Growers' associations and greenhouse suppliers show automatic picking to visitors at fairs and in demonstration greenhouses. They need a half-humanoid tomato-picking robot on wheels, with a torso, a head and two arms. One arm picks fruit and the other sprays plants. It follows a white floor tape along the aisle, takes single tomatoes from the row, and carries the fruit where visitors can see it. Visitors should also hear it speak and see what its camera sees. One attendant walks with it.

The aisle is 1,000 mm wide, with a hard, level floor and 50 mm tape. The air is humid and warm, with sun through the glass and drips from above. The machine is not hosed down.

The maker is a small robotics firm. It has, or can buy in, machining, sheet-metal work, welding, plastics printing, moulding and forming, casting, finishing, and circuit-board assembly. Catalogue suppliers provide drives and electronics.

| Need | Target or limit |
|---|---|
| Volume | 5 a year |
| Height | at most 1,050 mm |
| Width, arms parked | at most 900 mm |
| Mass, empty | at most 25 kg |
| Fruit | round, 45 to 65 mm, up to 0.2 kg |
| Fruit height above floor | 500 to 750 mm |
| Reach from the shoulder, fruit upright | at least 350 mm |
| Force on a stalk, if it is cut | 40 N |
| Picked fruit carried | 20 N |
| Time for one pick | at most 15 s |
| Travel speed | at least 0.3 m/s |
| Supply and running time | 12 V, 60 W mean, 1 h |
| Spraying | 3 bar, at least 3 min a filling |
| Emergency stop | on the machine and on the attendant; no restart by itself |
| Surroundings | 10 to 40 °C, humid, sun, drips |

The designer's answer:

**Where the shoulder has to stand**

Fruit hangs between 500 and 750 mm, so I put the shoulder axis near the middle, at 622 mm. The upper arm is 136 mm and the forearm 200 mm. From the wrist to the middle of the cup is another 123 mm, so the straight arm measures 459 mm. The cup must stay level, which costs reach at the ends of the range. For fruit at 750 mm the wrist stands 133 mm above the shoulder, so the reach is √(336² − 133²) + 123 = 432 mm.

The governing load case is the arm stretched out level with 0.2 kg in the cup.

**Turning to the row without leaving the tape**

Two driven wheels and two swivel castors can follow a line and turn on the spot. Turning the whole base to each fruit would save a joint. However, the fruit tray's corner would sweep a 0.64 m radius about the drive axle, too much for a 1 m aisle, and the robot would lose its tape. So the torso turns, by 100 degrees each way.

A ball ring of 110 x 150 mm carries the torso. With the loaded arm straight out sideways, the weight above the ring acts about 65 mm off the axis. The row of balls has a 66 mm radius, so a loose thrust bearing would be about to lift. The ring holds in both directions and is screwed to both sides. A large servo drives the torso floor directly. Reaching 30 degrees a second in half a second takes about 0.5 N m (0.5 kg m² x 1 rad/s²), and the servo is rated at 2 N m.

**An arm that mostly lifts itself**

I estimate the upper arm at 0.27 kg, the forearm at 0.21, the wrist at 0.11 and the hand at 0.30. With the fruit, these give about 0.32 kg m x 9.81 = 3.1 N m at the shoulder. I rate each servo at a third of its stall torque.

- Shoulder pitch needs 3.1 N m and has 3.2 (9.6 at stall).
- Swing needs 3.1 N m when it lifts the straight arm out sideways and has 2.6 (7.8 at stall), so that pose is for moments only.
- The elbow needs 1.9 N m and has 2.3 (6.9 at stall).
- Wrist pitch needs 0.53 N m and has 0.67 (2 at stall).

The shoulder shaft runs in two 35 x 47 mm bearings, 21 mm apart between centres. Their worst load is about 3.9 N m / 0.021 m = 190 N each, which is light for them.

A servo on the wrist axis would be simpler. I put it 55 mm from the elbow, with a 34 mm crank and a rod. This takes 0.09 N m off the shoulder and keeps the wrist slim. Lugs stop the wrist at 72 degrees, 18 short of the linkage's dead points.

**Cut the fruit off, don't pull it**

A twisting or pulling gripper needs no blade. But a 10 N tug at 459 mm is 4.6 N m, more than the arm with its fruit. Shears keep the cutting force inside the hand.

A split cup, 66 mm inside, closes under the fruit. A 54 mm cup would leave larger fruit on its rim under limited jaw force, and would save only about 5 g, or 0.02 N m at the shoulder. The front lips open to about 100 mm. The blades work above it. At 40 N, 20 mm from the pivot, each blade needs 0.8 N m. The drive pins sit at 11 mm radius on their gears and act at least 38.5 mm from the blade pivot. The servo therefore supplies at most 2 x 0.8 x 11 / 38.5 = 0.46 N m, against 0.67 rated. One servo drives each pair of 30-tooth gears, so both halves move together.

**A tray within the arm's sweep**

The deck has only about 180 mm free ahead of the plinth, too little for a 328 x 220 mm tray. The tray stands beside the drum instead, on a 25 mm square tube bolted under both side rails. Fruit, tray and post weigh about 25 N and act 226 mm outside the nearer bolt. That gives 5.7 N m, or about 6 MPa at the drilled section.

The fruit tips the machine with about 6 N m. I estimate that its own weight resists with about 25, or 21 with the arm stretched out to that side. Someone may still lean on the tray. An acetal foot under the outrigger, beside the tray post, hangs 4 mm clear of the floor. It touches after about 1 degree of tilt, and slides if the robot is moving.

**Five a year: sheet, bar and print**

Moulds don't pay at this volume. The one forming tool is a simple block for the polypropylene tray.

- Chassis, plinth and torso are laser-cut 5052 aluminium, bent where needed.
- Pillars, wheel hubs and shoulder shafts are 6061, sawn or turned.
- Arm plates are acetal sheet.
- The blocks that hold the arm's servos have pockets from several sides, so they are printed in PA12.
- The drum's skirt is 1.5 mm ABS, rolled round two routed rings.
- The blades are hardened 420 stainless.

Clear acrylic shows the shoulder joints. It has no threads; screws and bolts pass through it and clamp it.

The waist load must not pass through the plastic deck. Spacers go through plinth and deck and stand on four aluminium pillars, so those bolts clamp metal alone.

**Power, stop and spray**

The wheel motors turn at 60 rpm on 125 mm wheels, which gives 0.39 m/s. Five line sensors at 18 mm pitch watch the tape.

A 12 V 12 Ah lead-acid battery gives about 88 Wh at this load. The nine servos could draw 35.4 A if all stalled, so their 7.4 V supply is rated at 40 A.

The stop button and the attendant's radio stop are in series with a relay that holds itself in. Either one cuts all drives and the pump until reset is pressed.

A 1 l tank and a 0.3 l/min pump feed the lance on the left arm. The tank is filled through the deck.

Cables and hose rise in one bundle, with a slack loop in the plinth for the waist. Six servo leads hang in a bight from the right shoulder to the elbow.

**Building and reaching it again**

The chassis comes first, with rails, drives, battery and boards, then skirt, deck and plinth. The waist unit follows, then both shoulders, and the head with its board rack. The chest is bonded on; the back is screwed, with the display on it, and gives access to the boards. The arms are built outward from the shoulders. A hatch in the tail reaches battery and fuses.

**Check against the brief**

- Volume: met; one forming tool.
- Height: met, 916 of 1,050 mm.
- Width: met, 811 of 900 mm from tray edge to left arm with the torso square. The tray reaches 534 mm to the right of the tape, so the tape must lie more than 34 mm off the middle of a 1 m aisle; the buyers have yet to be asked.
- Mass: met on paper. The pieces add up to about 21.6 of 25 kg; to be weighed.
- Fruit size: met, the cup is 66 mm inside for 65 mm fruit, and a 45 mm one can't drop through its 24 x 12 mm slot.
- Fruit weight: to be tested. Stretched forwards, 0.2 kg takes 3.1 of the 3.2 N m, before friction and the weight of the leads. Sideways at full stretch it is missed for steady holding. So the control program, still to be written, must turn the torso to the fruit, which lets pitch carry the arm, and reach no further than the 350 mm asked for. There the wrist, hand and fruit (0.61 kg) stand 109 mm nearer, and pitch needs about 3.1 - 0.61 x 9.81 x 0.109 = 2.4 N m.
- Fruit height and reach: met, at least 432 mm by geometry, of which the program is to use 350. The pick in the model's motion still reaches about 450 mm and must be shortened.
- Cutting: met by calculation; to be tested on stalks, with the blade guard on, since the arm must find its narrow opening.
- Fruit carried: met for strength, 6 MPa in a tube that yields at about 170. One layer weighs less than 20 N, so a full load must be heaped; to be tested. With the arm out to that side, about 44 N in all on the tray's outer edge tips the robot off its left wheels, and the foot under the outrigger catches it.
- Pick time: to be tested. Two 120 degree waist turns at 4.5 s each, with gripping, cutting and letting go, take about 11 s, before vision.
- Speed: met, 0.39 m/s against 0.3.
- Running time: met by calculation. A new, warm battery gives 88 Wh / 60 W = 1.5 h, and may lose 28 of its 88 Wh to cold and age before it falls short of 1 h. A 9 Ah battery would be over 1 kg lighter, but its 66 Wh / 60 W = 1.1 h leaves too little for that.
- Spraying: met on the pump's rating at 3 bar, 1 l / 0.3 l/min = 3.3 min against 3.
- Stop: missed. Either stop opens the relay and nothing restarts by itself, but one stop relay alone cuts the drives; if its contact welds, neither stop works. A second, held in separately, must sit in series, and reset must fail while either is stuck. The circuit that senses a stuck relay has to be worked out. The joints have no brakes, so the arm sinks after a stop. The open blades sink with it and need a guard that admits a stalk but no finger. The width of its opening and its distance from the blades have to be worked out.
- Surroundings: to be tested. The servo supply is potted and the motor driver varnished. The other boards still need varnish, with their plugs and sensors masked, and the open joints need drip covers. The heat inside drum and torso at 40 °C in the sun has to be worked out.
- Speech and camera view: a 15 W loudspeaker and a 10.4 inch display are fitted; to be tested among visitors and in sunlight.
- Following the tape: to be tested; the five sensors span 72 mm, the tape 50.

Two more weak spots remain. The swing and elbow stall torques are high for servos of that case size and must be confirmed before ordering. The cut also leaves about 70 mm of stalk on a 47 mm fruit, because the blades stand above their servo. Buyers must say whether that is too long; if so, the shear servo has to move and let the blades down.

**Not ready to stand among visitors**

The model that follows has neither the second relay nor the blade guard, and both hold up its release. The guard loads the shoulder further, so its 2.4 N m at 350 mm must be worked out again.

design.py (build123d, millimetres) builds the pieces and their assembly, and ends with product, the parts list, where each made piece names the folder of its shop programs. Its other words: bodies: what moves as one, the first standing still; joins: how the copies of a body hold; joints: a tree, each at 0 in the pose drawn; stops: copies that meet at the end of a range; loops: pins that close a linkage; couples: gears, screws, belts and cables; rolls: how it runs on the floor; cables: drawn only; order: each copy with the way it comes from, and how far; show: about six seconds of the product at work; along: threaded on before the wire is fixed; carries: the load of its use; yearly: how many are made in a year; spec: the ratings, loads, sizes and flows of such a product; drives: what moves each axis; tools: tool points with their payload. Part 1 of 5:

FILE: design.py
"""Greenhouse tomato-picking robot: x forward along the aisle, y to its left, z up."""

import math
from functools import cache
from types import SimpleNamespace

from build123d import *


# ---- Pose, degrees
WAIST_TURN = -18
SHOULDER_PITCH, SHOULDER_SWING, ELBOW_BEND, WRIST_PITCH, WRIST_ROLL = 0, 58, 64, 6, 60
LEFT_PITCH = 5

# ---- Screws
M3, M4, M5, M6, M8 = 3, 4, 5, 6, 8
PITCH = {M3: 0.5, M4: 0.7, M5: 0.8, M6: 1}
CLEAR = {M3: 3.4, M4: 4.5, M5: 5.5, M6: 6.6, M8: 9}
CLOSE, CLOSE_M4 = 3.2, 4.3  # ISO 273 close fit for the M3 and M4 screws that carry an arm's torque
PILOT_29, PILOT_35, CLEAR_35 = 2.3, 2.7, 3.9  # holes for tapping screws 2.9 and 3.5
INSERT_D, INSERT_L = 5, 8  # M4 heat-set insert
CLINCH, CLINCH_L = {M3: 4.2, M4: 5.4, M5: 6.4}, 8  # seats of self-clinching nuts and standoffs; length of a standoff
LEAD_IN = 0.5  # chamfer on seats and pockets
PIVOT_L, PIVOT_HOLE, ROD_EYE = 6, 4.2, 5.05  # shoulder screws 4 x 6 and 5 x 6, and the holes that run on them
HEX_FLATS = 5.5  # M3 hexagon standoffs
CLIP_W, CLIP_T, CLIP_REACH = 10, 1.2, 8  # nylon P-clips; the screw stands CLIP_REACH beside the bundle

# ---- Drum: an oval of two end arcs and two side arcs
OVAL_X, END_R, SIDE_R, END_ANGLE, OVAL_FLAT = 19, 208, 385, 53, 3  # short flats between the arcs
END_X = (SIDE_R - END_R) * math.cos(math.radians(END_ANGLE)) + OVAL_FLAT * math.sin(math.radians(END_ANGLE))
SIDE_Y = (SIDE_R - END_R) * math.sin(math.radians(END_ANGLE)) - OVAL_FLAT * math.cos(math.radians(END_ANGLE))
DECK_Z, DECK_T, DECK_LIP = 360, 4, 2
DECK_NOTCH_AT, DECK_NOTCH = 58, (36, 16)
SKIRT_Z, SKIRT_T, SKIRT_GAP = 95, 1.5, 1
FORMER_T, FORMER_W = 8, 12
HATCH_FROM, HATCH_SCREWS_AT = 152, (-158, 158)  # bearings round the oval: the hatch spans the tail
SKIRT_SCREWS_AT = (-148, -110, -70, -25, 25, 70, 110, 148)
FORMER_SCREWS_AT = (0, 62, 100, 180, -100, -62)
SWITCH_AT, SOCKET_AT = (-118, 185), (135, 200)  # bearing and height
STOP_AT, RESET_AT, RECEIVER_AT = (-120, 175), (-175, 140), (165, 65)  # in the deck
PANEL_THREAD, RESET_THREAD, SOCKET_THREAD = 22, 16, 12
PANEL_HOLES = [(SWITCH_AT, PANEL_THREAD + 0.3), (SOCKET_AT, SOCKET_THREAD + 0.2)]
DECK_WINDOWS = [(28, 0, 90, 220), (-95, 0, 100, 180), (125, 0, 48, 220)]  # under the plinth: centre and size

# ---- Chassis
CHASSIS_Z, CHASSIS_T = 100, 3
CHASSIS_TOP = CHASSIS_Z + CHASSIS_T
WAIST_X, WAIST_GRID = 28, 118
PILLAR_D, PILLAR_THREAD, SPACER_D, SPACER_SPIGOT = 12, 19, 14, 9
PILLAR_L = DECK_Z - DECK_T - CHASSIS_TOP
WAIST_PILLARS = [(WAIST_X + x * WAIST_GRID / 2, y * WAIST_GRID / 2) for x in (-1, 1) for y in (-1, 1)]
REAR_PILLARS = [(-140, -105), (-140, 105)]
CHASSIS_WINDOWS = [(-240, 0, 70, 140), (-122, 0, 40, 110), (165, 0, 54, 70), (262, 0, 84, 150), (28, -204, 130, 36), (70, 204, 80, 32), (25, 100, 84, 56)]  # centre and size; they vent and drain the drum
MOTOR_CABLE_HOLES, TRUNK_HOLE, CABLE_HOLE, SENSOR_HOLE = [(-62, -35), (-62, 35)], 20, 16, 12
BATTERY_X, BATTERY, BATTERY_PLAY, BATTERY_TERMINALS = -138.5, (98, 151, 94), 0.6, (20, -63.5)
CLAMP_W, CLAMP_T, CLAMP_HOOK, BATTERY_SCREWS = 24, 8, 12, 109
BASE_BOARD, BASE_BOARD_AT = (90, 90), (10, 0)
BASE_PLUGS = {"supply": (-37, 9), "torso": (-37, -9), "right encoder": (-22, 38), "left encoder": (-5, 38), "stop": (9, 38), "pump": (27, 38), "reset": (-22, 26), "radio": (-7, 26),
              "link": (-25, -38), "driver": (-5, -38), "relay": (27, -38), "line sensor": (5, -27)}
DRIVER, DRIVER_AT = (60, 56), (40, -122)
CONVERTER, CONVERTER_AT, CONVERTER_SCREWS = (74, 90, 32), (165, 0), 86
RELAY, RELAY_AT, RECEIVER, EARTH_AT = (28, 28, 26), (110, -110), (50, 36, 20), (-70, -85)
FUSE, FUSE_AT, BRANCH_FUSES_AT = (42, 24, 20), (-235, -92), (-235, 92)  # behind the hatch
BOARD_T, BOARD_EDGE, BOARD_HOLE = 1.6, 4, 3.2  # screw holes stand BOARD_EDGE in from the corners
SENSOR_X, SENSOR_Z, SENSOR, SENSOR_SCREWS, MAST_SCREWS = 76, 47, (18, 104), 92, (18, 30)  # as high off the floor as the motor blocks

# ---- Sprayer: a 1 l tank and its pump stand in the drum's left side, and the tank is filled through the deck
BOTTLE_AT, BOTTLE_Z, BOTTLE, BOTTLE_NECK, BOTTLE_CAP = (-10, 178), 122, (80, 252), (38, 24), (44, 14)  # diameter and height
HOLDER_SCREWS, HOLDER_TURN, HOLDER_H = 98, 135, 48
PUMP_AT, PUMP_SCREWS = (110, 100), 44

# ---- Wheels
AXLE_X, WHEEL_D, WHEEL_W, TYRE_W, TYRE_T = -122, 125, 20, 18, 3
MOTOR_Y = 130  # the gear motor's front face
MOTOR_D, MOTOR_PCD, MOTOR_BOSS, MOTOR_SHAFT = 36, 28, 22, 8
BLOCK_L, BLOCK_T, BLOCK_DROP, BLOCK_WALL, BLOCK_CHAMBER = 50, 26, 23, 10, 34.5
BLOCK_SCREWS, BLOCK_SCREWS_AT = 36, 8
WHEEL_BEARING = (25, 37, 7)  # 6805 inside the wheel
HUB_AT, WHEEL_BEARING_AT = 5, BLOCK_T - WHEEL_BEARING[2]
SHAFT_PRESS, SEAT_PLAY, PIN_PRESS = 0.01, 0.02, 0.03  # fits of bearings and dowel pins in metal
WHEEL_AT, WHEEL_DISH = 22, (104, 10)
HUB_FLANGE_D, HUB_FLANGE_T, HUB_SPIGOT = 42, 5, 16
HUB_FACE = WHEEL_AT + WHEEL_DISH[1]
DRIVE_PIN_D, DRIVE_PIN_L, DRIVE_PIN_R = 4, 10, 16.5
CAP_D, CAP_T = 34, 3
WHEEL_Y = MOTOR_Y + WHEEL_AT + WHEEL_W / 2
WHEEL_SLOT, GUARD_GAP, GUARD_WALL, GUARD_SCREWS = (106, 26), 3, 1.5, (80, 19)  # the screws' pitch, and how far inboard they stand
CASTOR_X, CASTOR_Y, CASTOR_D, CASTOR_W, CASTOR_TRAIL = 200, 120, 75, 25, 30
CASTOR_PLATE, CASTOR_T, CASTOR_HOLES = (77, 67), 2.5, (61.5, 51.5)

# ---- Side rails, outrigger and tray
TUBE, TUBE_WALL, TUBE_R = 25, 2, 0.5
RAIL_Y, RAIL_FROM, RAIL_TO, RAIL_BOLT_X = 172, -48, 165, -25
CRUSH_D, CRUSH_WALL, CRUSH_ROOM = 10, 2, 0.3  # sleeves that keep the bolts from crushing the tubes; they end just under the tube's face
CRUSH_L, CRUSH_HOLE = TUBE - TUBE_WALL - CRUSH_ROOM, CRUSH_D + 0.2
TRAY_X, TRAY_Y, TRAY_Z, TRAY_TURN = 116, -398, 280, -12
TRAY, TRAY_H, TRAY_T, TRAY_R, TRAY_RIM, TRAY_DRAFT = (328, 220), 20, 2.3, 32, 7, 25
TRAY_SHEET = 2.5  # forming thins the floor to TRAY_T
TRAY_PLATE, TRAY_SCREWS = (160, 90, 4), (140, 44)
OUTRIGGER_Z = CHASSIS_Z - 1.5 * TUBE
OUTRIGGER_L = RAIL_Y + 20 - TRAY_Y
POST_L = TRAY_Z - TRAY_PLATE[2] - OUTRIGGER_Z
FOOT_IN, FOOT_D, FOOT_BORE, FOOT_FLANGE, FOOT_GAP = 30, 25, 10, 6, 4  # it stands FOOT_IN inboard of the post and FOOT_GAP clear of the floor
FOOT_L = OUTRIGGER_Z - TUBE / 2 - FOOT_GAP

# ---- Servos: the ears' underside is z = 0, the output's axis is z, the long end lies at -x
STANDARD = SimpleNamespace(length=40.4, width=20, ears=54.5, ear_t=2.5, pitch=49.5, across=10, hole=3.2, up=10, down=26.7, nose=10.1, collar=13, spline=5.9, horn=20, horn_t=3, top=16.6, pcd=14, head=(5.5, 2))
LARGE = SimpleNamespace(length=66, width=30, ears=83, ear_t=4, pitch=75, across=17.8, hole=4.5, up=15, down=41, nose=16.5, collar=18, spline=8, horn=28, horn_t=4, top=24, pcd=20, head=None)  # no centre screw: the horn floats on its spline
SERVO_PLAY, HORN_HOLE, PILOT_PLAY = 0.3, 21, 0.05
LEAD_UP, LEAD_SOCKET = 4, (8, 4, 5)  # the keyed socket in the case's end: above its foot; width, height and depth

# ---- Plinth and waist
PLINTH, PLINTH_H, PLINTH_T = (316, 250), 60, 1.5
TRUNK_HOLE_AT, TRUNK_CLIP, TRUNK_CLIP_Y = (-12, -90), 15, -73
TORSO_Z = 435
RING, RING_RISE, RING_OUTER_PCD, RING_INNER_PCD = (110, 150, 12), 2, 141, 120  # its inner ring stands RING_RISE higher
CENTRING_D, CENTRING_T, CENTRING_SPIGOT = 130, 2, 3
WAIST_PLATE_D, WAIST_PLATE_T = 184, 4  # round, and inside the trunk's sweep
WAIST_Z = TORSO_Z - CENTRING_T - RING_RISE - RING[2]  # top of the waist plate
WAIST_SPACER_L = WAIST_Z - WAIST_PLATE_T - DECK_Z - PLINTH_T

# ---- Torso: a box with its eight corners cut off; heights from its underside
TORSO_D, TORSO_W, TORSO_H = 210, 290, 282
EDGE_LOW, EDGE_HIGH = 90, 148  # what is left of the upright edges
FRONT_TOP, FRONT_BOTTOM, SIDE_TOP, SIDE_BOTTOM = 78, 170, 62, 98  # what is left of the level edges
SHELL_T, SIDE_T, TOP_T, FLOOR_T, SEAM, TAB = 1.5, 2, 2, 3, 1.3, 14
BRIDGE_L = 32  # a corner facet hangs on this much of its fold, which is slit from both ends
SIDE_SCREW_X, SIDE_SCREW_IN = 35, 12
BACK_SCREWS = [(y, z) for y in (-20, 20) for z in (14, TORSO_H - 11)]
SPEAKER, SPEAKER_Z, SPEAKER_PROUD, SPEAKER_SCREWS = (108, 168, 72), 165, 22, 130
WOOFER_D, WOOFER_AT, TWEETER_D, TWEETER_AT = 96, -18, 36, 47
TWEETER_RIBS, PILOT_LAMP_AT, BAFFLE_T = 8, 72, 10
RACK_X = TORSO_D / 2 + SPEAKER_PROUD - SPEAKER[2]  # front face of the board rack
RACK_W, RACK_T, RACK_FOOT_Y, RACK_CORNER = 170, 2, 62, 58
RACK_H = TORSO_H - TOP_T - FLOOR_T
RACK_WINDOWS = [(0, 52, 110, 66), (-25, 180, 76, 56)]  # behind the boards
RISER_CLIP_AT, LOOM_CLIP_AT, LOOM_CLIP = (78, 47), (72, 127), 10  # their screws in the rack
COMPUTER, COMPUTER_AT = (100, 72), (-25, 180)
SERVO_BOARD, SERVO_BOARD_AT = (140, 64), (0, 85)
SERVO_PLUGS, SERVO_HEADERS = {"supply": (-21, -17), "computer": (48, -26)}, [(14 * k, 21) for k in range(-4, 5)]
AMPLIFIER, AMPLIFIER_AT = (40, 50), (56, 180)
FLOOR_CABLE_AT, FLOOR_WINDOWS = (40, -100), [(-15, -98, 66, 44), (0, 98, 96, 44)]  # the windows vent the torso
SPEAKER_LEAD_AT = (38, 134)
MONITOR, MONITOR_Z, MONITOR_BACK_T, BEZEL_H, BEZEL_WALL = (280, 208), 150, 3, 32, 2
WINDOW, DISPLAY, BEZEL_SCREWS, VESA = (204, 160), (236, 182, 29), (266, 182), 75
MONITOR_CABLE_AT, MONITOR_CABLE_HOLE, VIDEO_AT, DISPLAY_SUPPLY_AT = (0, -62), 35, 4, -8  # an HDMI plug passes; the sockets' heights in the hole

# ---- Head; heights from the head plate's top
HEAD_TURN = -19  # the camera looks at the picking arm's side
NECK_D, NECK_BORE, NECK_L, NECK_PCD = 74, 50, 38, 62
HEAD_PLATE_D, HEAD_PLATE_T, HEAD_CABLE_HOLE = 178, 4, 25
BAND_D, BAND_FLATS, BAND_H, BAND_FEET, BAND_WALL, BAND_PCD = 170, 150, 70, 3, 2.5, 156
LIP_D, LIP_H = 179, 7
DOME_R, DOME_WALL, DOME_PLAIN, DOME_FACET = 88, 2, 14, 9
CAMERA_Z, CAMERA_TILT, CAMERA_D, CAMERA_OUT, CAMERA_IN, CAMERA_SCREWS = 37, 14, 30, 30, 14, 40
ROCKER_AT, ROCKER_CUT = (-8, 35), (28.5, 22)
LAMP_D, LAMP_POSTS, LAMP_POST_L, POST_THREAD = 64, 42, 50, 8

# ---- Shoulders; z outward from the torso's flank
SHOULDER_Z, SHOULDER_OUT = 187, 100
MOUNT_T = 4
SHOULDER_SERVO_Z = -SIDE_T - MOUNT_T - LARGE.ear_t  # its ears lie on the mount's inner face
SHOULDER_HORN_Z = SHOULDER_SERVO_Z + LARGE.top
HOUSING_D, HOUSING_TIP_D, HOUSING_L, HOUSING_PCD, HOUSING_SEAT = 146, 100, 52, 132, 13
SHOULDER_BEARING, INNER_BEARING_AT = (35, 47, 7), 24  # 6807
SNAP_RING, SNAP_GROOVE = (38.5, 1.5), (33.9, 1.6)  # SW 35 behind the inner bearing: diameter and width
DUCT_D, DUCT_R, DUCT_TILT, SHOULDER_CABLE_AT = 13, 30, 35, (0, -36)  # cable way through the housing
POCKET_D, POCKET_PCD, POCKET_TO = 20, 75, 40  # lightening holes in the housing
SHAFT_FLANGE_D, SHAFT_END, SHAFT_BORE, SHAFT_FLOOR, SHAFT_PILOT, HUB_PCD = 60, 58, 27, 4, 3, 46
HUB_DISC_D, HUB_DISC_T = 96, 5
YOKE_D, YOKE_T, YOKE_GAP, YOKE_SCREWS = 76, 10, 50, 44
CHEEK_R, CLEAR_T, PLATE_T = 28, 5, 4
TRUNNION_D, TRUNNION_PLAY = 16, 0.3
CHEEK_L = SHOULDER_OUT - SHAFT_END - HUB_DISC_T
BEAM_L = TORSO_W - 2 * (SIDE_T + MOUNT_T)
LEFT_RANGE = (-23, 67)  # at its lower stop the lance clears the plinth
STOP_PIN, STOP_PIN_SEAT, STOP_PIN_AT, STOP_PIN_PLAY = (5, 20), 10, (36, 112.5), 0.3  # the left arm's dowel; its radius and angle

# ---- Picking arm
UPPER_L, UPPER_W, UPPER_GAP, UPPER_T, UPPER_START, ROOT_W = 136, 30, 15, 5, 43, 26
UPPER_BOLTS = [(x, z) for x in (-9, 9) for z in (-49, -70)]
SADDLE_T = 8
LEAD_HOOKS_Z = (-34, 4)  # hold the swing servo's lead on the upper arm block
JOURNAL_D, JOURNAL_PLAY, JOURNAL_L, JOURNAL_FLANGE = 20, 0.15, 6, (25, 2.5)  # the elbow's second bearing
SWING_SERVO_X = YOKE_GAP / 2 - STANDARD.top
ELBOW_SERVO_Y = -(UPPER_GAP / 2 + UPPER_T + SADDLE_T + STANDARD.ear_t)
ELBOW_HORN_Y = ELBOW_SERVO_Y + STANDARD.top
ELBOW_RANGE, FOLD_GAP = (0, 135), 1  # folded, the inner arm plate clears the wrist servo's seat by this gap
WRIST_SEAT, WRIST_SEAT_R = (30, 60), 6  # the wrist servo's seat in the elbow block
WRIST_SEAT_T, ELBOW_GUSSET = 18, 20  # the seat's depth, and the gussets that carry the forearm's load round its pocket
FORE_L, FORE_H, FORE_GAP, FORE_START, FORE_SCREWS = 200, 24, 16, 70, (77, 97)
FORE_CLIP, FORE_CLIP_X = 7, sum(FORE_SCREWS) / 2
RUN_GAP, HORN_FLOOR = 0.5, 5  # side play at a pivot; wall under the screws on a horn
CRANK_AT, CRANK_R, CRANK_T = (55, -3, -10), 34, 10
CRANK_LEAN = math.degrees(math.atan2(-CRANK_AT[2], FORE_L - CRANK_AT[0]))  # in mid-range, crank and lever stand square to the rod
WRIST_RANGE, WRIST_STOP = 70, 72  # lugs on the forearm stop the wrist 18 degrees short of its dead points
ROD_Y = CRANK_AT[1] - STANDARD.top - CRANK_T
ROD_L, ROD_W, ROD_T, ROD_END_D = math.hypot(FORE_L - CRANK_AT[0], CRANK_AT[2]), 5, 5, 12
WRIST_BACK = 13
ROLL_SERVO_X = WRIST_BACK + 2 + STANDARD.down
WRIST_L = ROLL_SERVO_X + STANDARD.top

# ---- Hand; x forward from the roll horn
HAND_X, HAND_Z, HAND_H, HAND_PLATE_T = 17, 15, 55, 2.5
HAND_PLATE_AT, COLLAR_HOLE = STANDARD.ear_t + SADDLE_T, STANDARD.collar + 0.1
GEAR_M, GEAR_TEETH, GEAR_T, GEAR_BORE, GEAR_HOLES_AT = 1, 30, 5, 6.1, 3
GEAR_Y = GEAR_M * GEAR_TEETH / 2 + 0.1  # the centres stand 0.2 wide, for the play of horn and bush
PIN_D, PIN_L, PIN_R, PIN_AT, PIN_OPEN, SHEAR_STROKE = 3, 20, 11, 45, 100, 135
BUSH_FOOT = STANDARD.top - HAND_PLATE_AT - HAND_PLATE_T
SHEAR_X, SHEAR_POST_D, SHEAR_POST_L = 50, 9, 14.5
BLADE_T, BLADE_L, BLADE_OPEN, BLADE_BEVEL, BLADE_SLOT = 1.9, 54, 26, 35, (38.5, 48.5)
WAVE_GAP = 0.6  # in which the wave washer presses the blades together
SHEAR_SINK = PIVOT_L - 2 * BLADE_T - WAVE_GAP
CUP_X, CUP_Z, CUP_D, CUP_WALL, CUP_GAP, CUP_OPEN, JAW_T = 65, -5, 70, 2, 0.6, 35, 3
CUP_SLOT = (24, 12)  # in the cup's bottom: no fruit can lie in one half alone
JAW_Z = HAND_Z - HAND_H / 2 - STANDARD.top - GEAR_T

# ---- Spraying arm
LINK_R, LINK_END_R, LINK_L, LANCE_DROP, LANCE_IN, LANCE_SCREWS = 32, 13, 157, 113, 40, 24
SLEEVE_D, SLEEVE_WALL, SLEEVE_FROM, SLEEVE_L = 26, 2, 44, 122
LANCE_D, LANCE_WALL, LANCE_L = 16, 2, 210
PLUG_L, PLUG_HEAD, HOSE_D = 10, 4, 6
COLLAR_FROM, COLLAR_L, NOZZLE_L, TIP_L = 156, 54, 16, 6

# ---- Fruit
TOMATO_D, PICKED_D, PICKED_DROP = 58, 47, 32.18
TOMATOES_AT, STALKED_AT = [(-96, -64), (42, -54), (102, -53), (122, 11), (43, 41)], (-124, -10)

TOP, BOTTOM = (Align.CENTER, Align.CENTER, Align.MAX), (Align.CENTER, Align.CENTER, Align.MIN)
UP, DOWN, AHEAD, BEHIND, LEFT, RIGHT = (0, 0, 1), (0, 0, -1), (1, 0, 0), (-1, 0, 0), (0, 1, 0), (0, -1, 0)
SIDES = (-1, 1)  # right, left


# ======================================================================== modelling aids

def polar(r, angle):
    return r * math.cos(math.radians(angle)), r * math.sin(math.radians(angle))


def circle_of(pcd, count=4, start=45):
    return [polar(pcd / 2, start + 360 * k / count) for k in range(count)]


def grid_of(dx, dy, at=(0, 0)):
    return [(at[0] + x * dx / 2, at[1] + y * dy / 2) for x in (-1, 1) for y in (-1, 1)]


def board_holes(size, at=(0, 0)):
    return grid_of(size[0] - 2 * BOARD_EDGE, size[1] - 2 * BOARD_EDGE, at)


def facing(point, z, x=None):
    return Plane(point, x_dir=x, z_dir=z).location


def level(points, z, way=UP):
    """Places at the given x, y and height, their z along way."""
    return [facing((x, y, z), way, AHEAD) for x, y in points]


def block(x, y, z, mode=Mode.ADD, r=0, along=Axis.Z):
    """A box between two values on each axis, its edges along one axis rounded by r."""
    with BuildPart(mode=Mode.PRIVATE) as box:
        with Locations(tuple(sum(v) / 2 for v in (x, y, z))):
            Box(*(abs(b - a) for a, b in (x, y, z)))
        if r:
            fillet(box.edges().filter_by(along), r)
    add(box.part, mode=mode)


def bosses(d, height, places):
    with Locations(*places):
        Cylinder(d / 2, height, align=BOTTOM)


def drilled(d, depth, places):
    with Locations(*places):
        Cylinder(d / 2, depth, align=TOP, mode=Mode.SUBTRACT)


def seat(d, depth, places):
    """A bore with a lead-in at its mouth."""
    drilled(d, depth, places)
    with Locations(*places):
        Cone(d / 2 - LEAD_IN, d / 2 + LEAD_IN, 2 * LEAD_IN, align=TOP, mode=Mode.SUBTRACT)


def tapped(d, depth, places):
    """A blind thread, with three pitches of core hole under it."""
    drilled(d, depth, places)
    drilled(d - PITCH[d], depth + 3 * PITCH[d], places)


def holes(d, points):
    """Round holes in the open sketch."""
    with Locations(*points):
        Circle(d / 2, mode=Mode.SUBTRACT)


def windows(places):
    """Round-cornered windows in the open sketch: centre and size."""
    for x, y, length, width in places:
        with Locations((x, y)):
            RectangleRounded(length, width, 12, mode=Mode.SUBTRACT)


def turned(profile, mode=Mode.ADD):
    """Revolves (diameter, z) corners about z."""
    with BuildSketch(Plane.XZ, mode=Mode.PRIVATE) as section:
        Polygon(*[(d / 2, z) for d, z in profile], align=None)
    revolve(section.sketch, Axis.Z, mode=mode)


def inset(corners, gaps):
    """An anticlockwise outline with each edge moved in by its own gap."""
    lines = []
    for a, b, gap in zip(corners, corners[1:] + corners[:1], gaps):
        along = (Vector(b) - Vector(a)).normalized()
        lines.append((Vector(a) + Vector(-along.Y, along.X) * gap, along))
    return [p + u * ((q - p).cross(v).Z / u.cross(v).Z) for (p, u), (q, v) in zip(lines[-1:] + lines, lines)]


def flange(base, a, b, angle, t, outline, bridge=None):
    """Bends a leg off the edge a-b of a sheet whose outer face is base; the inner radius is t. outline: (along, out) from a. bridge: the length that is left of a slit fold."""
    along = (base.from_local_coords(Vector(b)) - base.from_local_coords(Vector(a))).normalized()
    hinge = Plane(base.from_local_coords(Vector(a)), along, -base.z_dir).location * Pos(0, 0, 2 * t)
    start, end = outline[0][0], outline[1][0]
    with BuildSketch(Plane(hinge * Rot(90, 0, 0)), mode=Mode.PRIVATE) as section:
        with Locations(((start + end) / 2, -1.5 * t)):
            Rectangle(bridge or end - start, t)
    revolve(section.sketch, Axis(hinge.position, along), angle)
    leg = Plane(hinge * Rot(angle, 0, 0) * Pos(0, 0, -2 * t))
    with BuildSketch(leg, mode=Mode.PRIVATE) as flat:
        Polygon(*outline, align=None)
    extrude(flat.sketch, t, dir=leg.z_dir)


def tab(base, a, b, t, length, width=TAB):
    """A square tab in the middle of the edge a-b."""
    start = ((Vector(b) - Vector(a)).length - length) / 2
    flange(base, a, b, 90, t, [(start, 0), (start + length, 0), (start + length, width), (start, width)])


def oval(gap):
    """The drum's plan, so far inside the skirt's outer face."""
    with BuildSketch(mode=Mode.PRIVATE) as plan:
        with BuildLine():
            arcs = []
            for way, turn in ((1, 0), (-1, 180)):
                arcs.append(CenterArc((OVAL_X + way * END_X, 0), END_R - gap, turn - END_ANGLE, 2 * END_ANGLE))
                arcs.append(CenterArc((OVAL_X, -way * SIDE_Y), SIDE_R - gap, turn + END_ANGLE, 180 - 2 * END_ANGLE))
            for one, after in zip(arcs, arcs[1:] + arcs[:1]):
                Line(one @ 1, after @ 0)
        make_face()
    return plan.sketch


def on_oval(bearing, z, gap=0):
    """The place on the drum that faces that bearing, its z outward."""
    out = Vector(polar(1, bearing))
    if abs(out.X) > math.cos(math.radians(END_ANGLE)):
        point = Vector(OVAL_X + math.copysign(END_X, out.X), 0, z) + out * (END_R - gap)
    else:
        point = Vector(OVAL_X, -math.copysign(SIDE_Y, out.Y), z) + out * (SIDE_R - gap)
    return facing(point, out, UP)


def servo_middle(servo):
    return servo.nose - servo.length / 2


def ear_holes(servo):
    return grid_of(servo.pitch, servo.across, (servo_middle(servo), 0))


def ear_places(servo, at, z, way=UP):
    return [at * place for place in level(ear_holes(servo), z, way)]


def horn_places(servo, at, z):
    return [at * place for place in level(circle_of(servo.pcd), servo.top + z)]


def servo_window(servo):
    """The case's window in the open sketch."""
    with Locations((servo_middle(servo), 0)):
        Rectangle(servo.length + 2 * SERVO_PLAY, servo.width + 2 * SERVO_PLAY, mode=Mode.SUBTRACT)


def servo_pocket(at, depth=STANDARD.down + SERVO_PLAY):
    """Pocket, window for the plug and screw pilots for a standard servo whose ears seat at that place."""
    with Locations(at * Pos(servo_middle(STANDARD), 0, 0)):
        Box(STANDARD.length + 2 * SERVO_PLAY, STANDARD.width + 2 * SERVO_PLAY, depth, align=TOP, mode=Mode.SUBTRACT)
    with BuildSketch(Plane(at * Pos(servo_middle(STANDARD), 0, 0)), mode=Mode.PRIVATE) as mouth:
        Rectangle(STANDARD.length + 2 * (SERVO_PLAY + LEAD_IN), STANDARD.width + 2 * (SERVO_PLAY + LEAD_IN))
    extrude(mouth.sketch, -2 * LEAD_IN, taper=45, mode=Mode.SUBTRACT)
    with Locations(at * Pos(STANDARD.nose + 6, 0, LEAD_UP - STANDARD.down)):
        Box(14, LEAD_SOCKET[0] + 2, LEAD_SOCKET[1] + 3, mode=Mode.SUBTRACT)
    drilled(PILOT_29, 13, ear_places(STANDARD, at, 0))


def horn_holes(servo):
    """In the open sketch: the horn's four screws, and room for the head of its centre screw."""
    holes(CLOSE, circle_of(servo.pcd))
    if servo.head:
        holes(servo.head[0] + 1, [(0, 0)])


def horn_seat(at, floor, sink=0):
    """Screw holes to a standard horn through floor, sunk above it, and room for the horn's centre screw."""
    drilled(CLOSE, floor, horn_places(STANDARD, at, floor))
    drilled(STANDARD.head[0] + 1, STANDARD.head[1] + 0.5, [at * facing((0, 0, STANDARD.top), DOWN)])
    if sink:
        drilled(6.2, sink, horn_places(STANDARD, at, floor + sink))


# ======================================================================== frames

UNDERSIDE = Plane((0, 0, 0), AHEAD, DOWN)
DRIVE = {side: facing((AXLE_X, side * MOTOR_Y, WHEEL_D / 2), (0, side, 0), (-side, 0, 0)) for side in SIDES}
CASTOR = {side: Pos(CASTOR_X, side * CASTOR_Y, CHASSIS_Z) for side in SIDES}
TRAY_AT = Pos(TRAY_X, TRAY_Y, TRAY_Z) * Rot(0, 0, TRAY_TURN)
STOP, RESET, UNDER_DECK = Pos(*STOP_AT, DECK_Z), Pos(*RESET_AT, DECK_Z), facing((*RECEIVER_AT, DECK_Z - DECK_T), DOWN, AHEAD)
TANK = Pos(*BOTTLE_AT, BOTTLE_Z)
HOLDER = Pos(*BOTTLE_AT, CHASSIS_TOP) * Rot(0, 0, HOLDER_TURN)
GUARD = {side: Pos(AXLE_X, side * WHEEL_Y, CHASSIS_TOP) * Rot(0, 0, 90 - 90 * side) for side in SIDES}
WAIST = Pos(WAIST_X, 0, WAIST_Z)
WAIST_SERVO = Pos(WAIST_X, 0, TORSO_Z - LARGE.top)
TORSO = Pos(WAIST_X, 0, TORSO_Z) * Rot(0, 0, WAIST_TURN)
CHEST = TORSO * facing((TORSO_D / 2, 0, 0), AHEAD, LEFT)
BACK = TORSO * facing((-TORSO_D / 2, 0, 0), BEHIND, RIGHT)
SCREEN = BACK * Pos(0, MONITOR_Z, 0)
RACK_AT = TORSO * facing((RACK_X - RACK_T, 0, FLOOR_T), BEHIND, RIGHT)
SPEAKER_AT = CHEST * Pos(0, SPEAKER_Z, SPEAKER_PROUD)
NECK = TORSO * Pos(0, 0, TORSO_H)
HEAD = NECK * Pos(0, 0, NECK_L + HEAD_PLATE_T) * Rot(0, 0, HEAD_TURN)
CAMERA = Pos(BAND_D / 2 - 2, 0, CAMERA_Z) * facing((0, 0, 0), (polar(1, CAMERA_TILT)[0], 0, -polar(1, CAMERA_TILT)[1]), LEFT)
ROCKER = facing((ROCKER_AT[0], -BAND_FLATS / 2, ROCKER_AT[1]), RIGHT, AHEAD)
FLANK = {side: TORSO * facing((0, side * TORSO_W / 2, SHOULDER_Z), (0, side, 0), (-side, 0, 0)) for side in SIDES}
SHOULDER_SERVO = {side: FLANK[side] * Pos(0, 0, SHOULDER_SERVO_Z) * Rot(0, 0, -90) for side in SIDES}
DUCT = Pos(0, -DUCT_R, 0) * Rot(DUCT_TILT, 0, 0)
ARM_PITCH = {-1: SHOULDER_PITCH, 1: LEFT_PITCH}
HUB = {side: FLANK[side] * Rot(0, 0, -side * ARM_PITCH[side]) for side in SIDES}
YOKE = {side: TORSO * Pos(0, side * (TORSO_W / 2 + SHOULDER_OUT), SHOULDER_Z) * Rot(0, -ARM_PITCH[side], 0) for side in SIDES}
UPPER = YOKE[-1] * Rot(-SHOULDER_SWING, 0, 0)
SWING_SERVO = facing((SWING_SERVO_X, 0, 0), AHEAD, UP)
ELBOW_SERVO = facing((0, ELBOW_SERVO_Y, -UPPER_L), LEFT, DOWN)
FORE = UPPER * Pos(0, 0, -UPPER_L) * Rot(0, 90 - ELBOW_BEND, 0)
ELBOW_HORN = facing((0, ELBOW_SERVO_Y, 0), LEFT, AHEAD)
WRIST_SERVO = facing(CRANK_AT, RIGHT, DOWN)
CRANK = FORE * WRIST_SERVO * Rot(0, 0, WRIST_PITCH + CRANK_LEAN)
WRIST = FORE * Pos(FORE_L, 0, 0) * Rot(0, -WRIST_PITCH, 0)
CRANK_PIN = CRANK * Pos(CRANK_R, 0, STANDARD.top + CRANK_T)
LEVER_PIN = facing((polar(CRANK_R, CRANK_LEAN)[1], ROD_Y, -polar(CRANK_R, CRANK_LEAN)[0]), RIGHT, AHEAD)
ROD = facing(CRANK_PIN.position, Plane(CRANK_PIN).z_dir, (WRIST * LEVER_PIN).position - CRANK_PIN.position)
WRIST_AXLE = facing((0, RUN_GAP - FORE_GAP / 2, 0), LEFT, AHEAD)
ROLL_SERVO = facing((ROLL_SERVO_X, 0, 0), AHEAD, DOWN)
HAND = WRIST * Pos(WRIST_L, 0, 0) * Rot(WRIST_ROLL, 0, 0)
HAND_HORN = facing((-STANDARD.top, 0, 0), AHEAD, DOWN)
HAND_SERVO = {way: facing((HAND_X, GEAR_Y, HAND_Z + way * HAND_H / 2), (0, 0, way), LEFT) for way in (1, -1)}  # shears, cup
GEAR_TURN = {(1, 1): PIN_OPEN - PIN_AT, (1, -1): -PIN_OPEN - PIN_AT, (-1, 1): -GEAR_HOLES_AT, (-1, -1): -GEAR_HOLES_AT}
GEAR = {(way, side): HAND * facing((HAND_X, side * GEAR_Y, HAND_Z + way * (HAND_H / 2 + STANDARD.top)), (0, 0, way), AHEAD) * Rot(0, 0, turn) for (way, side), turn in GEAR_TURN.items()}
SHEAR_POST = HAND * Pos(SHEAR_X, 0, HAND_Z + HAND_H / 2 + HAND_PLATE_AT + HAND_PLATE_T)
BLADE = {way: SHEAR_POST * Pos(0, 0, SHEAR_POST_L + BLADE_T) * Rot(90 - 90 * way, 0, 0) * Rot(0, 0, BLADE_OPEN) for way in (1, -1)}  # upper, lower
HANDLE_ANGLE = math.degrees(math.atan2(GEAR_Y + polar(PIN_R, PIN_OPEN)[1], SHEAR_X - HAND_X - polar(PIN_R, PIN_OPEN)[0])) + 180 - BLADE_OPEN
JAW = {side: HAND * Pos(HAND_X, side * GEAR_Y, JAW_Z) for side in SIDES}
PICKED = HAND * Pos(CUP_X, 0, CUP_Z - PICKED_DROP)
LANCE = YOKE[1] * facing((0, -LANCE_IN, -LANCE_DROP), AHEAD, LEFT)

CASTOR_BOLTS = [p for side in SIDES for p in grid_of(*CASTOR_HOLES, (CASTOR_X, side * CASTOR_Y))]
BLOCK_BOLTS = [(AXLE_X + x * BLOCK_SCREWS / 2, side * (MOTOR_Y + BLOCK_SCREWS_AT)) for side in SIDES for x in SIDES]
RAIL_BOLTS = [(RAIL_BOLT_X, side * RAIL_Y) for side in SIDES]
OUTRIGGER_BOLTS = [(TRAY_X, side * RAIL_Y) for side in SIDES]
FOOT_BOLTS = [(TRAY_X, TRAY_Y + FOOT_IN)]
BATTERY_BOLTS = [(BATTERY_X + x * BATTERY_SCREWS / 2, 0) for x in SIDES]
MAST_BOLTS = grid_of(*MAST_SCREWS, (SENSOR_X, 0))
GUARD_BOLTS = [(AXLE_X + x * GUARD_SCREWS[0] / 2, side * (WHEEL_Y - GUARD_SCREWS[1])) for side in SIDES for x in SIDES]
MODULE_BOLTS = [(CONVERTER_AT[0] + x * CONVERTER_SCREWS / 2, CONVERTER_AT[1]) for x in SIDES] + [RELAY_AT, FUSE_AT, BRANCH_FUSES_AT]
FORMER_BOLTS = [tuple(on_oval(bearing, 0, SKIRT_T + FORMER_W / 2).position)[:2] for bearing in FORMER_SCREWS_AT]
BASE_STANDOFFS = board_holes(BASE_BOARD, BASE_BOARD_AT) + board_holes(DRIVER, DRIVER_AT)
RACK_STANDOFFS = board_holes(COMPUTER, COMPUTER_AT) + board_holes(SERVO_BOARD, SERVO_BOARD_AT) + board_holes(AMPLIFIER, AMPLIFIER_AT)
SPEAKER_BOLTS = [(0, SPEAKER_Z - FLOOR_T + y * SPEAKER_SCREWS / 2) for y in SIDES]
RACK_BOLTS = [(RACK_X + 12, side * RACK_FOOT_Y) for side in SIDES]
SIDE_BOLTS = [(x * SIDE_SCREW_X, side * (TORSO_W / 2 - SIDE_SCREW_IN)) for side in SIDES for x in SIDES]
PUMP_BOLTS = [(PUMP_AT[0] + x * PUMP_SCREWS / 2, PUMP_AT[1]) for x in SIDES]
HOLDER_BOLTS = [(BOTTLE_AT[0] + x, BOTTLE_AT[1] + y) for x, y in circle_of(HOLDER_SCREWS, 2, HOLDER_TURN)]
CHASSIS_NUTS = MODULE_BOLTS + PUMP_BOLTS + HOLDER_BOLTS + [EARTH_AT]
FLOOR_BOLTS = SIDE_BOLTS + RACK_BOLTS
NECK_BOLTS = circle_of(NECK_PCD, 3, 0)  # the first one also holds the board rack
HUB_BOLTS = grid_of(*polar(HUB_PCD, 35))
HOUSING_BOLTS = circle_of(HOUSING_PCD, 4, 90)  # the first one goes on into the shoulder beam
SKIRT_SCREW_Z = (CHASSIS_TOP + FORMER_T / 2, DECK_Z - DECK_T - FORMER_T / 2)


# ======================================================================== base

def make_chassis_plate():
    with BuildPart() as plate:
        with BuildSketch():
            add(oval(SKIRT_T + 0.5))
            with Locations(*[(AXLE_X, side * WHEEL_Y) for side in SIDES]):
                RectangleRounded(*WHEEL_SLOT, 4, mode=Mode.SUBTRACT)
            windows(CHASSIS_WINDOWS)
            holes(CLEAR[M8], CASTOR_BOLTS)
            holes(CLEAR[M5], WAIST_PILLARS + REAR_PILLARS + BLOCK_BOLTS + RAIL_BOLTS + OUTRIGGER_BOLTS)
            holes(CLEAR_35, FORMER_BOLTS + MAST_BOLTS + GUARD_BOLTS)
            holes(CLINCH[M5], BATTERY_BOLTS)
            holes(CLINCH[M4], CHASSIS_NUTS)
            holes(CLINCH[M3], BASE_STANDOFFS)
            holes(TRUNK_HOLE, MOTOR_CABLE_HOLES)
            holes(SENSOR_HOLE, [(SENSOR_X, 0)])
        extrude(amount=CHASSIS_T)
    return plate.part


def former(bolts):
    with BuildPart() as ring:
        with BuildSketch():
            add(oval(SKIRT_T))
            add(oval(SKIRT_T + FORMER_W), mode=Mode.SUBTRACT)
        extrude(amount=FORMER_T)
        drilled(PILOT_35, FORMER_W + 2 * SKIRT_T, [on_oval(bearing, FORMER_T / 2) for bearing in SKIRT_SCREWS_AT + HATCH_SCREWS_AT])
        if bolts:
            drilled(PILOT_35, FORMER_T, level(bolts, FORMER_T))
    return ring.part


def make_lower_former():
    return former(FORMER_BOLTS)


def make_upper_former():
    return former([])


SKIRT_H = DECK_Z - DECK_T - SKIRT_Z
HATCH_EDGE = HATCH_FROM + math.degrees(SKIRT_GAP / END_R)


def drum_wall(edge, mode, screws):
    """The drum's wall without the tail behind that bearing, or that tail alone."""
    with BuildSketch(mode=Mode.PRIVATE) as plan:
        add(oval(0))
        add(oval(SKIRT_T), mode=Mode.SUBTRACT)
        with Locations((OVAL_X - END_X, 0)):
            Polygon((0, 0), polar(2 * END_R, edge), polar(2 * END_R, -edge), align=None, mode=mode)
    extrude(plan.sketch, SKIRT_H, dir=UP)
    drilled(CLEAR_35, 5, [on_oval(bearing, z - SKIRT_Z, -1) for z in SKIRT_SCREW_Z for bearing in screws])


def make_skirt():
    with BuildPart() as skirt:
        drum_wall(HATCH_FROM, Mode.SUBTRACT, SKIRT_SCREWS_AT)
        for (bearing, z), d in PANEL_HOLES:
            drilled(d, 5, [on_oval(bearing, z - SKIRT_Z, -1)])
    return skirt.part


def make_hatch():
    """Battery and fuses are changed through it."""
    with BuildPart() as hatch:
        drum_wall(HATCH_EDGE, Mode.INTERSECT, HATCH_SCREWS_AT)
    return hatch.part


def make_deck():
    with BuildPart() as deck:
        with BuildSketch():
            add(oval(-DECK_LIP))
            with Locations(Pos(on_oval(DECK_NOTCH_AT, 0, -DECK_LIP - 2).position) * Rot(0, 0, DECK_NOTCH_AT + 90)):
                SlotOverall(*DECK_NOTCH, mode=Mode.SUBTRACT)
            windows(DECK_WINDOWS)
            holes(CLEAR[M5], REAR_PILLARS)
            holes(SPACER_SPIGOT + 0.3, WAIST_PILLARS)
            holes(TRUNK_HOLE + 8, [TRUNK_HOLE_AT])  # clears the plinth's grommet
            holes(PANEL_THREAD + 0.3, [STOP_AT])
            holes(RESET_THREAD + 0.2, [RESET_AT])
            holes(BOTTLE_NECK[0] + 1, [BOTTLE_AT])
            holes(CLEAR[M4], [RECEIVER_AT])
        extrude(amount=DECK_T)
    return deck.part


def make_pillar():
    with BuildPart() as pillar:
        Cylinder(PILLAR_D / 2, PILLAR_L, align=BOTTOM)
        tapped(M5, PILLAR_THREAD, [Pos(0, 0, PILLAR_L), facing((0, 0, 0), DOWN)])
    return pillar.part


def make_battery_clamp():
    """An insulating cross that hooks over the battery's four sides, with a well round each terminal; z = 0 is the battery's top."""
    side, end, (across, along) = BATTERY[0] / 2 + BATTERY_PLAY, BATTERY[1] / 2 + BATTERY_PLAY, BATTERY_TERMINALS
    with BuildPart() as clamp:
        block((-BATTERY_SCREWS / 2 - 7, BATTERY_SCREWS / 2 + 7), (-CLAMP_W / 2, CLAMP_W / 2), (-CLAMP_HOOK, CLAMP_T), r=5)
        block((-CLAMP_W / 2, CLAMP_W / 2), (-end - 3, end + 3), (-CLAMP_HOOK, CLAMP_T / 2))
        block((-side, side), (-end, end), (-CLAMP_HOOK, 0), Mode.SUBTRACT)
        for x in SIDES:
            block((x * across - 9, x * across + 9), (along - 7, along + 7), (0, 18), r=3)
            block((x * across - 7, x * across + 7), (along - 5, along + 5), (0, 18), Mode.SUBTRACT, r=1)
        drilled(CLEAR[M5], CLAMP_T + CLAMP_HOOK, level([(x * BATTERY_SCREWS / 2, 0) for x in SIDES], CLAMP_T))
    return clamp.part


def make_wheel_guard():
    """Covers the wheel's slot; z = 0 is the chassis, and the lugs lie inboard."""
    axle, inside = (0, 0, WHEEL_D / 2 - CHASSIS_TOP), WHEEL_D / 2 + GUARD_GAP
    lugs = [(x * GUARD_SCREWS[0] / 2, -GUARD_SCREWS[1]) for x in SIDES]
    with BuildPart() as guard:
        with Locations(facing(axle, LEFT, UP)):
            Cylinder(inside + GUARD_WALL, WHEEL_SLOT[1] + 2 * GUARD_WALL)
        split(bisect_by=Plane.XY)
        bosses(10, 11, lugs)
        with Locations(facing(axle, LEFT, UP)):
            Cylinder(inside, WHEEL_SLOT[1], mode=Mode.SUBTRACT)
        drilled(PILOT_35, 11, level(lugs, 11))
    return guard.part


def make_bottle_holder():
    """A cup that stands over the rail's nut on two feet, and drains through its floor."""
    floor, feet = BOTTLE_Z - CHASSIS_TOP, circle_of(HOLDER_SCREWS, 2, 0)
    with BuildPart() as holder:
        with BuildSketch():
            SlotCenterToCenter(HOLDER_SCREWS, 12)
            holes(CLEAR[M4], feet)
        extrude(amount=2)
        Cylinder(BOTTLE[0] / 2 + 2.5, HOLDER_H, align=BOTTOM)
        seat(BOTTLE[0] + 1, HOLDER_H - floor, [Pos(0, 0, HOLDER_H)])
        drilled(BOTTLE[0] - 16, floor, [Pos(0, 0, floor)])
        drilled(BOTTLE[0] + 1, floor - 3, [Pos(0, 0, floor - 3)])
        with Locations(Rot(0, 0, -HOLDER_TURN)):  # slot for the tank's outlet
            block((BOTTLE[0] / 4, BOTTLE[0]), (-8, 8), (floor, HOLDER_H), Mode.SUBTRACT)
    return holder.part


def make_sensor_mast():
    """Hangs the line sensor over the floor and shades it; z = 0 is the board's seat."""
    high, (long, wide) = CHASSIS_Z - SENSOR_Z, SENSOR
    with BuildPart() as mast:
        block((-long / 2 - 3, long / 2 + 3), (-wide / 2 - 3, wide / 2 + 3), (-7, 8), r=3)
        block((-long / 2 - 1, long / 2 + 1), (-wide / 2 - 1, wide / 2 + 1), (-7, 0), Mode.SUBTRACT)
        block((-long / 2 + 1, long / 2 - 1), (-wide / 2 + 12, wide / 2 - 12), (0, 6), Mode.SUBTRACT)
        block(*[(-pitch / 2 - 5, pitch / 2 + 5) for pitch in MAST_SCREWS], (8, high), r=4)
        drilled(SENSOR_HOLE + 6, high, [Pos(0, 0, high)])
        drilled(PILOT_35, 12, level(grid_of(*MAST_SCREWS), high))
        drilled(PILOT_29, 8, level([(0, y * SENSOR_SCREWS / 2) for y in SIDES], 8))
    return mast.part


SET_SCREW_AT, SET_SCREW_L, KEY_HOLE = 16, 8, 4.5  # the hub's set screw, and the hole through which it is reached

def make_motor_block():
    high = CHASSIS_Z - WHEEL_D / 2
    with BuildPart() as carrier:
        with BuildSketch():
            Polygon((-BLOCK_L / 2, -BLOCK_DROP), (BLOCK_L / 2, -BLOCK_DROP), (BLOCK_L / 2, high), (-BLOCK_L / 2, high), align=None)
            fillet(vertices().group_by(Axis.Y)[0], 12)
            holes(CLEAR[M3], circle_of(MOTOR_PCD))
        extrude(amount=BLOCK_T)
        seat(MOTOR_BOSS + SEAT_PLAY, BLOCK_WALL, [facing((0, 0, 0), DOWN)])
        drilled(BLOCK_CHAMBER, BLOCK_T - BLOCK_WALL, [Pos(0, 0, BLOCK_T)])
        seat(WHEEL_BEARING[1] + SEAT_PLAY, WHEEL_BEARING[2], [Pos(0, 0, BLOCK_T)])
        drilled(KEY_HOLE, BLOCK_L / 2, [facing((BLOCK_L / 2, 0, SET_SCREW_AT), AHEAD)])
        tapped(M5, 12, [facing((x * BLOCK_SCREWS / 2, high, BLOCK_SCREWS_AT), LEFT) for x in SIDES])
    return carrier.part


HUB_END = WHEEL_AT + WHEEL_W - 0.5
HUB_BODY_AT, HUB_FLANGE_AT = BLOCK_WALL + 2.2, HUB_FACE - HUB_FLANGE_T
HUB_NOSE, HUB_BODY = 18, WHEEL_BEARING[0] + SHAFT_PRESS
HUB_INBOARD = [(HUB_NOSE - 1, HUB_AT), (HUB_NOSE, HUB_AT + 0.5), (HUB_NOSE, HUB_BODY_AT),
               (HUB_BODY - 1, HUB_BODY_AT), (HUB_BODY, HUB_BODY_AT + 0.5), (HUB_BODY, BLOCK_T), (28, BLOCK_T), (28, HUB_FLANGE_AT), (HUB_FLANGE_D, HUB_FLANGE_AT)]
HUB_OUTBOARD = [(HUB_SPIGOT - 1.05, HUB_END), (HUB_SPIGOT - 0.05, HUB_END - 0.5), (HUB_SPIGOT - 0.05, HUB_FACE), (HUB_FLANGE_D, HUB_FACE)]
HUB_BORE_L, HUB_THREAD = 17, 11


def make_wheel_hub():
    with BuildPart() as hub:
        turned([(0, HUB_AT), *HUB_INBOARD, *HUB_OUTBOARD[::-1], (0, HUB_END)])
        seat(MOTOR_SHAFT + SEAT_PLAY, HUB_BORE_L, [facing((0, 0, HUB_AT), DOWN)])
        drilled(M6 - PITCH[M6], HUB_END, [Pos(0, 0, HUB_END)])
        drilled(M6, HUB_THREAD, [Pos(0, 0, HUB_END)])
        drilled(M4, HUB_FLANGE_D / 2, [facing((HUB_FLANGE_D / 2, 0, SET_SCREW_AT), AHEAD)])
        drilled(DRIVE_PIN_D - PIN_PRESS, HUB_FLANGE_T, [Pos(-DRIVE_PIN_R, 0, HUB_FACE)])
    return hub.part


RIM_D = WHEEL_D - 2 * TYRE_T
WHEEL_OUTSIDE = [(RIM_D - 2, WHEEL_W), (RIM_D, WHEEL_W - 1), (RIM_D, 1), (RIM_D - 2, 0)]
WHEEL_INSIDE = [(WHEEL_DISH[0], 0), WHEEL_DISH, (HUB_SPIGOT + 1, WHEEL_DISH[1]), (HUB_SPIGOT, WHEEL_DISH[1] + 0.5)]


def make_wheel():
    with BuildPart() as wheel:
        turned([(HUB_SPIGOT, WHEEL_W), *WHEEL_OUTSIDE, *WHEEL_INSIDE])
        drilled(DRIVE_PIN_D + 0.1, DRIVE_PIN_L - HUB_FLANGE_T + 1, [facing((-DRIVE_PIN_R, 0, WHEEL_DISH[1]), DOWN)])
    return wheel.part


def make_tyre():
    with BuildPart() as tyre:
        with BuildSketch():
            Circle(WHEEL_D / 2)
            Circle(RIM_D / 2 + 0.02, mode=Mode.SUBTRACT)
        extrude(amount=TYRE_W)
    return tyre.part


CAP_OUTSIDE = [(CAP_D - 3, CAP_T), (CAP_D, CAP_T - 1.5), (CAP_D, 0)]


def make_hub_cap():
    with BuildPart() as cap:
        turned([(CLEAR[M6], CAP_T), *CAP_OUTSIDE, (CLEAR[M6], 0)])
    return cap.part


def square_tube(length):
    """Along z, from half a section before the origin."""
    with BuildSketch(Plane.XY.offset(-TUBE / 2), mode=Mode.PRIVATE) as section:
        RectangleRounded(TUBE, TUBE, TUBE_R)
        Rectangle(TUBE - 2 * TUBE_WALL, TUBE - 2 * TUBE_WALL, mode=Mode.SUBTRACT)
    extrude(section.sketch, length + TUBE / 2)


def sleeve_seats(stations):
    """Bolt holes across a square tube; a crush sleeve drops in from above and stands on the lower wall."""
    places = [facing((TUBE / 2, 0, z), AHEAD) for z in stations]
    drilled(CRUSH_HOLE, TUBE / 2, places)
    drilled(CLEAR[M5], TUBE, places)


def make_side_rail():
    with BuildPart() as rail:
        square_tube(RAIL_TO - RAIL_FROM)
        split(bisect_by=Plane.XY)
        sleeve_seats([x - RAIL_FROM for x in (RAIL_BOLT_X, TRAY_X)])
    return rail.part


MITRE = Plane((0, 0, 0), LEFT, (-1, 0, 1))


def make_outrigger():
    with BuildPart() as tube:
        square_tube(OUTRIGGER_L)
        split(bisect_by=MITRE)
        sleeve_seats([FOOT_IN] + [side * RAIL_Y - TRAY_Y for side in SIDES])
    return tube.part


def make_tray_post():
    with BuildPart() as tube:
        square_tube(POST_L)
        split(bisect_by=MITRE)
    return tube.part


def make_tray_foot():
    """Catches the robot when someone leans on the tray; z = 0 is the outrigger's underside."""
    with BuildPart() as foot:
        Cylinder(FOOT_D / 2, FOOT_L, align=TOP)
        chamfer(foot.edges().group_by(Axis.Z)[0], 3)
        drilled(FOOT_BORE, FOOT_L - FOOT_FLANGE, [facing((0, 0, -FOOT_L), DOWN)])
        drilled(CLEAR[M5], FOOT_L, [Pos()])
    return foot.part


def make_tray_plate():
    with BuildPart() as plate:
        with BuildSketch():
            RectangleRounded(*TRAY_PLATE[:2], 10)
            holes(M4, grid_of(*TRAY_SCREWS))
        extrude(amount=-TRAY_PLATE[2])
    return plate.part


def tray_dish(gap, floor, rim):
    """The tray's hollow from floor to rim, grown by gap."""
    edge = TRAY_RIM - gap + (TRAY_H - rim) * math.tan(math.radians(TRAY_DRAFT))
    with BuildPart(mode=Mode.PRIVATE) as dish:
        with BuildSketch(Plane.XY.offset(rim)):
            RectangleRounded(TRAY[0] - 2 * edge, TRAY[1] - 2 * edge, TRAY_R - edge)
        extrude(amount=floor - rim, taper=TRAY_DRAFT)
        fillet(dish.edges().group_by(Axis.Z)[0], 6 + gap)
    return dish.part


def make_tray():
    with BuildPart() as tray:
        add(tray_dish(TRAY_SHEET, 0, TRAY_H - TRAY_SHEET))
        with BuildSketch(Plane.XY.offset(TRAY_H)):
            RectangleRounded(*TRAY, TRAY_R)
        extrude(amount=-TRAY_SHEET)
        add(tray_dish(0, TRAY_T, TRAY_H), mode=Mode.SUBTRACT)
        drilled(CLEAR[M4], TRAY_T, level(grid_of(*TRAY_SCREWS), TRAY_T))
    return tray.part


# ======================================================================== plinth and waist

def make_plinth():
    corners = inset([(x * PLINTH[0] / 2, y * PLINTH[1] / 2) for x, y in ((-1, -1), (1, -1), (1, 1), (-1, 1))], [2 * PLINTH_T] * 4)
    wall = PLINTH_H - 2 * PLINTH_T
    with BuildPart() as plinth:
        with BuildSketch():
            Polygon(*corners, align=None)
            holes(CLEAR[M5], REAR_PILLARS)
            holes(SPACER_SPIGOT + 0.3, WAIST_PILLARS)
            holes(TRUNK_HOLE, [TRUNK_HOLE_AT])
        extrude(amount=PLINTH_T)
        for a, b in zip(corners, corners[1:] + corners[:1]):
            long = (b - a).length
            flange(UNDERSIDE, a, b, 90, PLINTH_T, [(1.5, 0), (long - 1.5, 0), (long + 1, 2.5), (long + 1, wall), (-1, wall), (-1, 2.5)])
    return plinth.part


def round_tube(d, wall, length):
    with BuildPart() as tube:
        with BuildSketch():
            Circle(d / 2)
            Circle(d / 2 - wall, mode=Mode.SUBTRACT)
        extrude(amount=length)
    return tube.part


def make_crush_sleeve():
    return round_tube(CRUSH_D, CRUSH_WALL, CRUSH_L)


SPACER_FOOT = -PLINTH_T - DECK_T
SPACER_OUTSIDE = [(SPACER_SPIGOT - 0.6, SPACER_FOOT), (SPACER_SPIGOT, SPACER_FOOT + 0.3), (SPACER_SPIGOT, 0), (SPACER_D, 0)]


def make_waist_spacer():
    """Its spigot goes through plinth and deck and stands on the pillar, so the bolt clamps metal alone."""
    with BuildPart() as spacer:
        turned([(CLEAR[M5], SPACER_FOOT), *SPACER_OUTSIDE, (SPACER_D, WAIST_SPACER_L), (CLEAR[M5], WAIST_SPACER_L)])
    return spacer.part


def make_waist_plate():
    with BuildPart() as plate:
        with BuildSketch():
            Circle(WAIST_PLATE_D / 2)
            servo_window(LARGE)
            holes(M4, ear_holes(LARGE) + [(0, TRUNK_CLIP_Y)])
            holes(CLEAR[M5], grid_of(WAIST_GRID, WAIST_GRID))
            holes(CLOSE_M4, circle_of(RING_OUTER_PCD, 4, 22.5))
            holes(40, [(0, -42), (0, 42)])
        extrude(amount=-WAIST_PLATE_T)
    return plate.part


CENTRING_PILOT, CENTRING_FOOT = RING[0] - 2 * PILOT_PLAY, -CENTRING_T - CENTRING_SPIGOT
CENTRING_OUTSIDE = [(CENTRING_PILOT - 1, CENTRING_FOOT), (CENTRING_PILOT, CENTRING_FOOT + LEAD_IN), (CENTRING_PILOT, -CENTRING_T), (CENTRING_D, -CENTRING_T), (CENTRING_D, 0)]
CENTRING_INSIDE = [(RING[0] - 8, CENTRING_FOOT), (RING[0] - 8, -CENTRING_T), (LARGE.horn + PILOT_PLAY + 1, -CENTRING_T), (LARGE.horn + PILOT_PLAY, LEAD_IN - CENTRING_T), (LARGE.horn + PILOT_PLAY, 0)]


def make_centring_disc():
    """Sits in the turntable's bore and centres the waist servo by its horn; z = 0 is the torso's underside."""
    with BuildPart() as disc:
        turned(CENTRING_OUTSIDE + CENTRING_INSIDE[::-1])
        drilled(CLEAR[M4], CENTRING_T, circle_of(RING_INNER_PCD))
    return disc.part


# ======================================================================== torso

def face_outline(width, top, bottom):
    """An upright face of the torso, anticlockwise from its bottom edge."""
    half = [(bottom / 2, 0), (width / 2, EDGE_LOW), (width / 2, EDGE_HIGH), (top / 2, TORSO_H)]
    return [(-bottom / 2, 0), *half, *[(-x, y) for x, y in half[:0:-1]]]


def plan_outline(front, side):
    """The torso's top or underside, anticlockwise from its front edge."""
    half = [(TORSO_D / 2, -front / 2), (TORSO_D / 2, front / 2), (side / 2, TORSO_W / 2), (-side / 2, TORSO_W / 2)]
    return half + [(-x, -y) for x, y in half]


def corner_facet(a, b, tip):
    """Bend angle, set-back and outline of the triangle that folds from the edge a-b toward tip."""
    along, reach = (Vector(b) - Vector(a)).normalized(), Vector(tip) - Vector(a)
    long, u, out = (Vector(b) - Vector(a)).length, reach.dot(along), reach.dot(Vector(along.Y, -along.X))
    angle = math.atan2(-reach.Z, out)
    setback = 2 * SHELL_T * math.tan(angle / 2)
    triangle = inset([(0, 0), (long, 0), (u, math.hypot(out, reach.Z))], [setback, SEAM, SEAM])
    return math.degrees(angle), setback, [(p.X, p.Y - setback) for p in triangle]
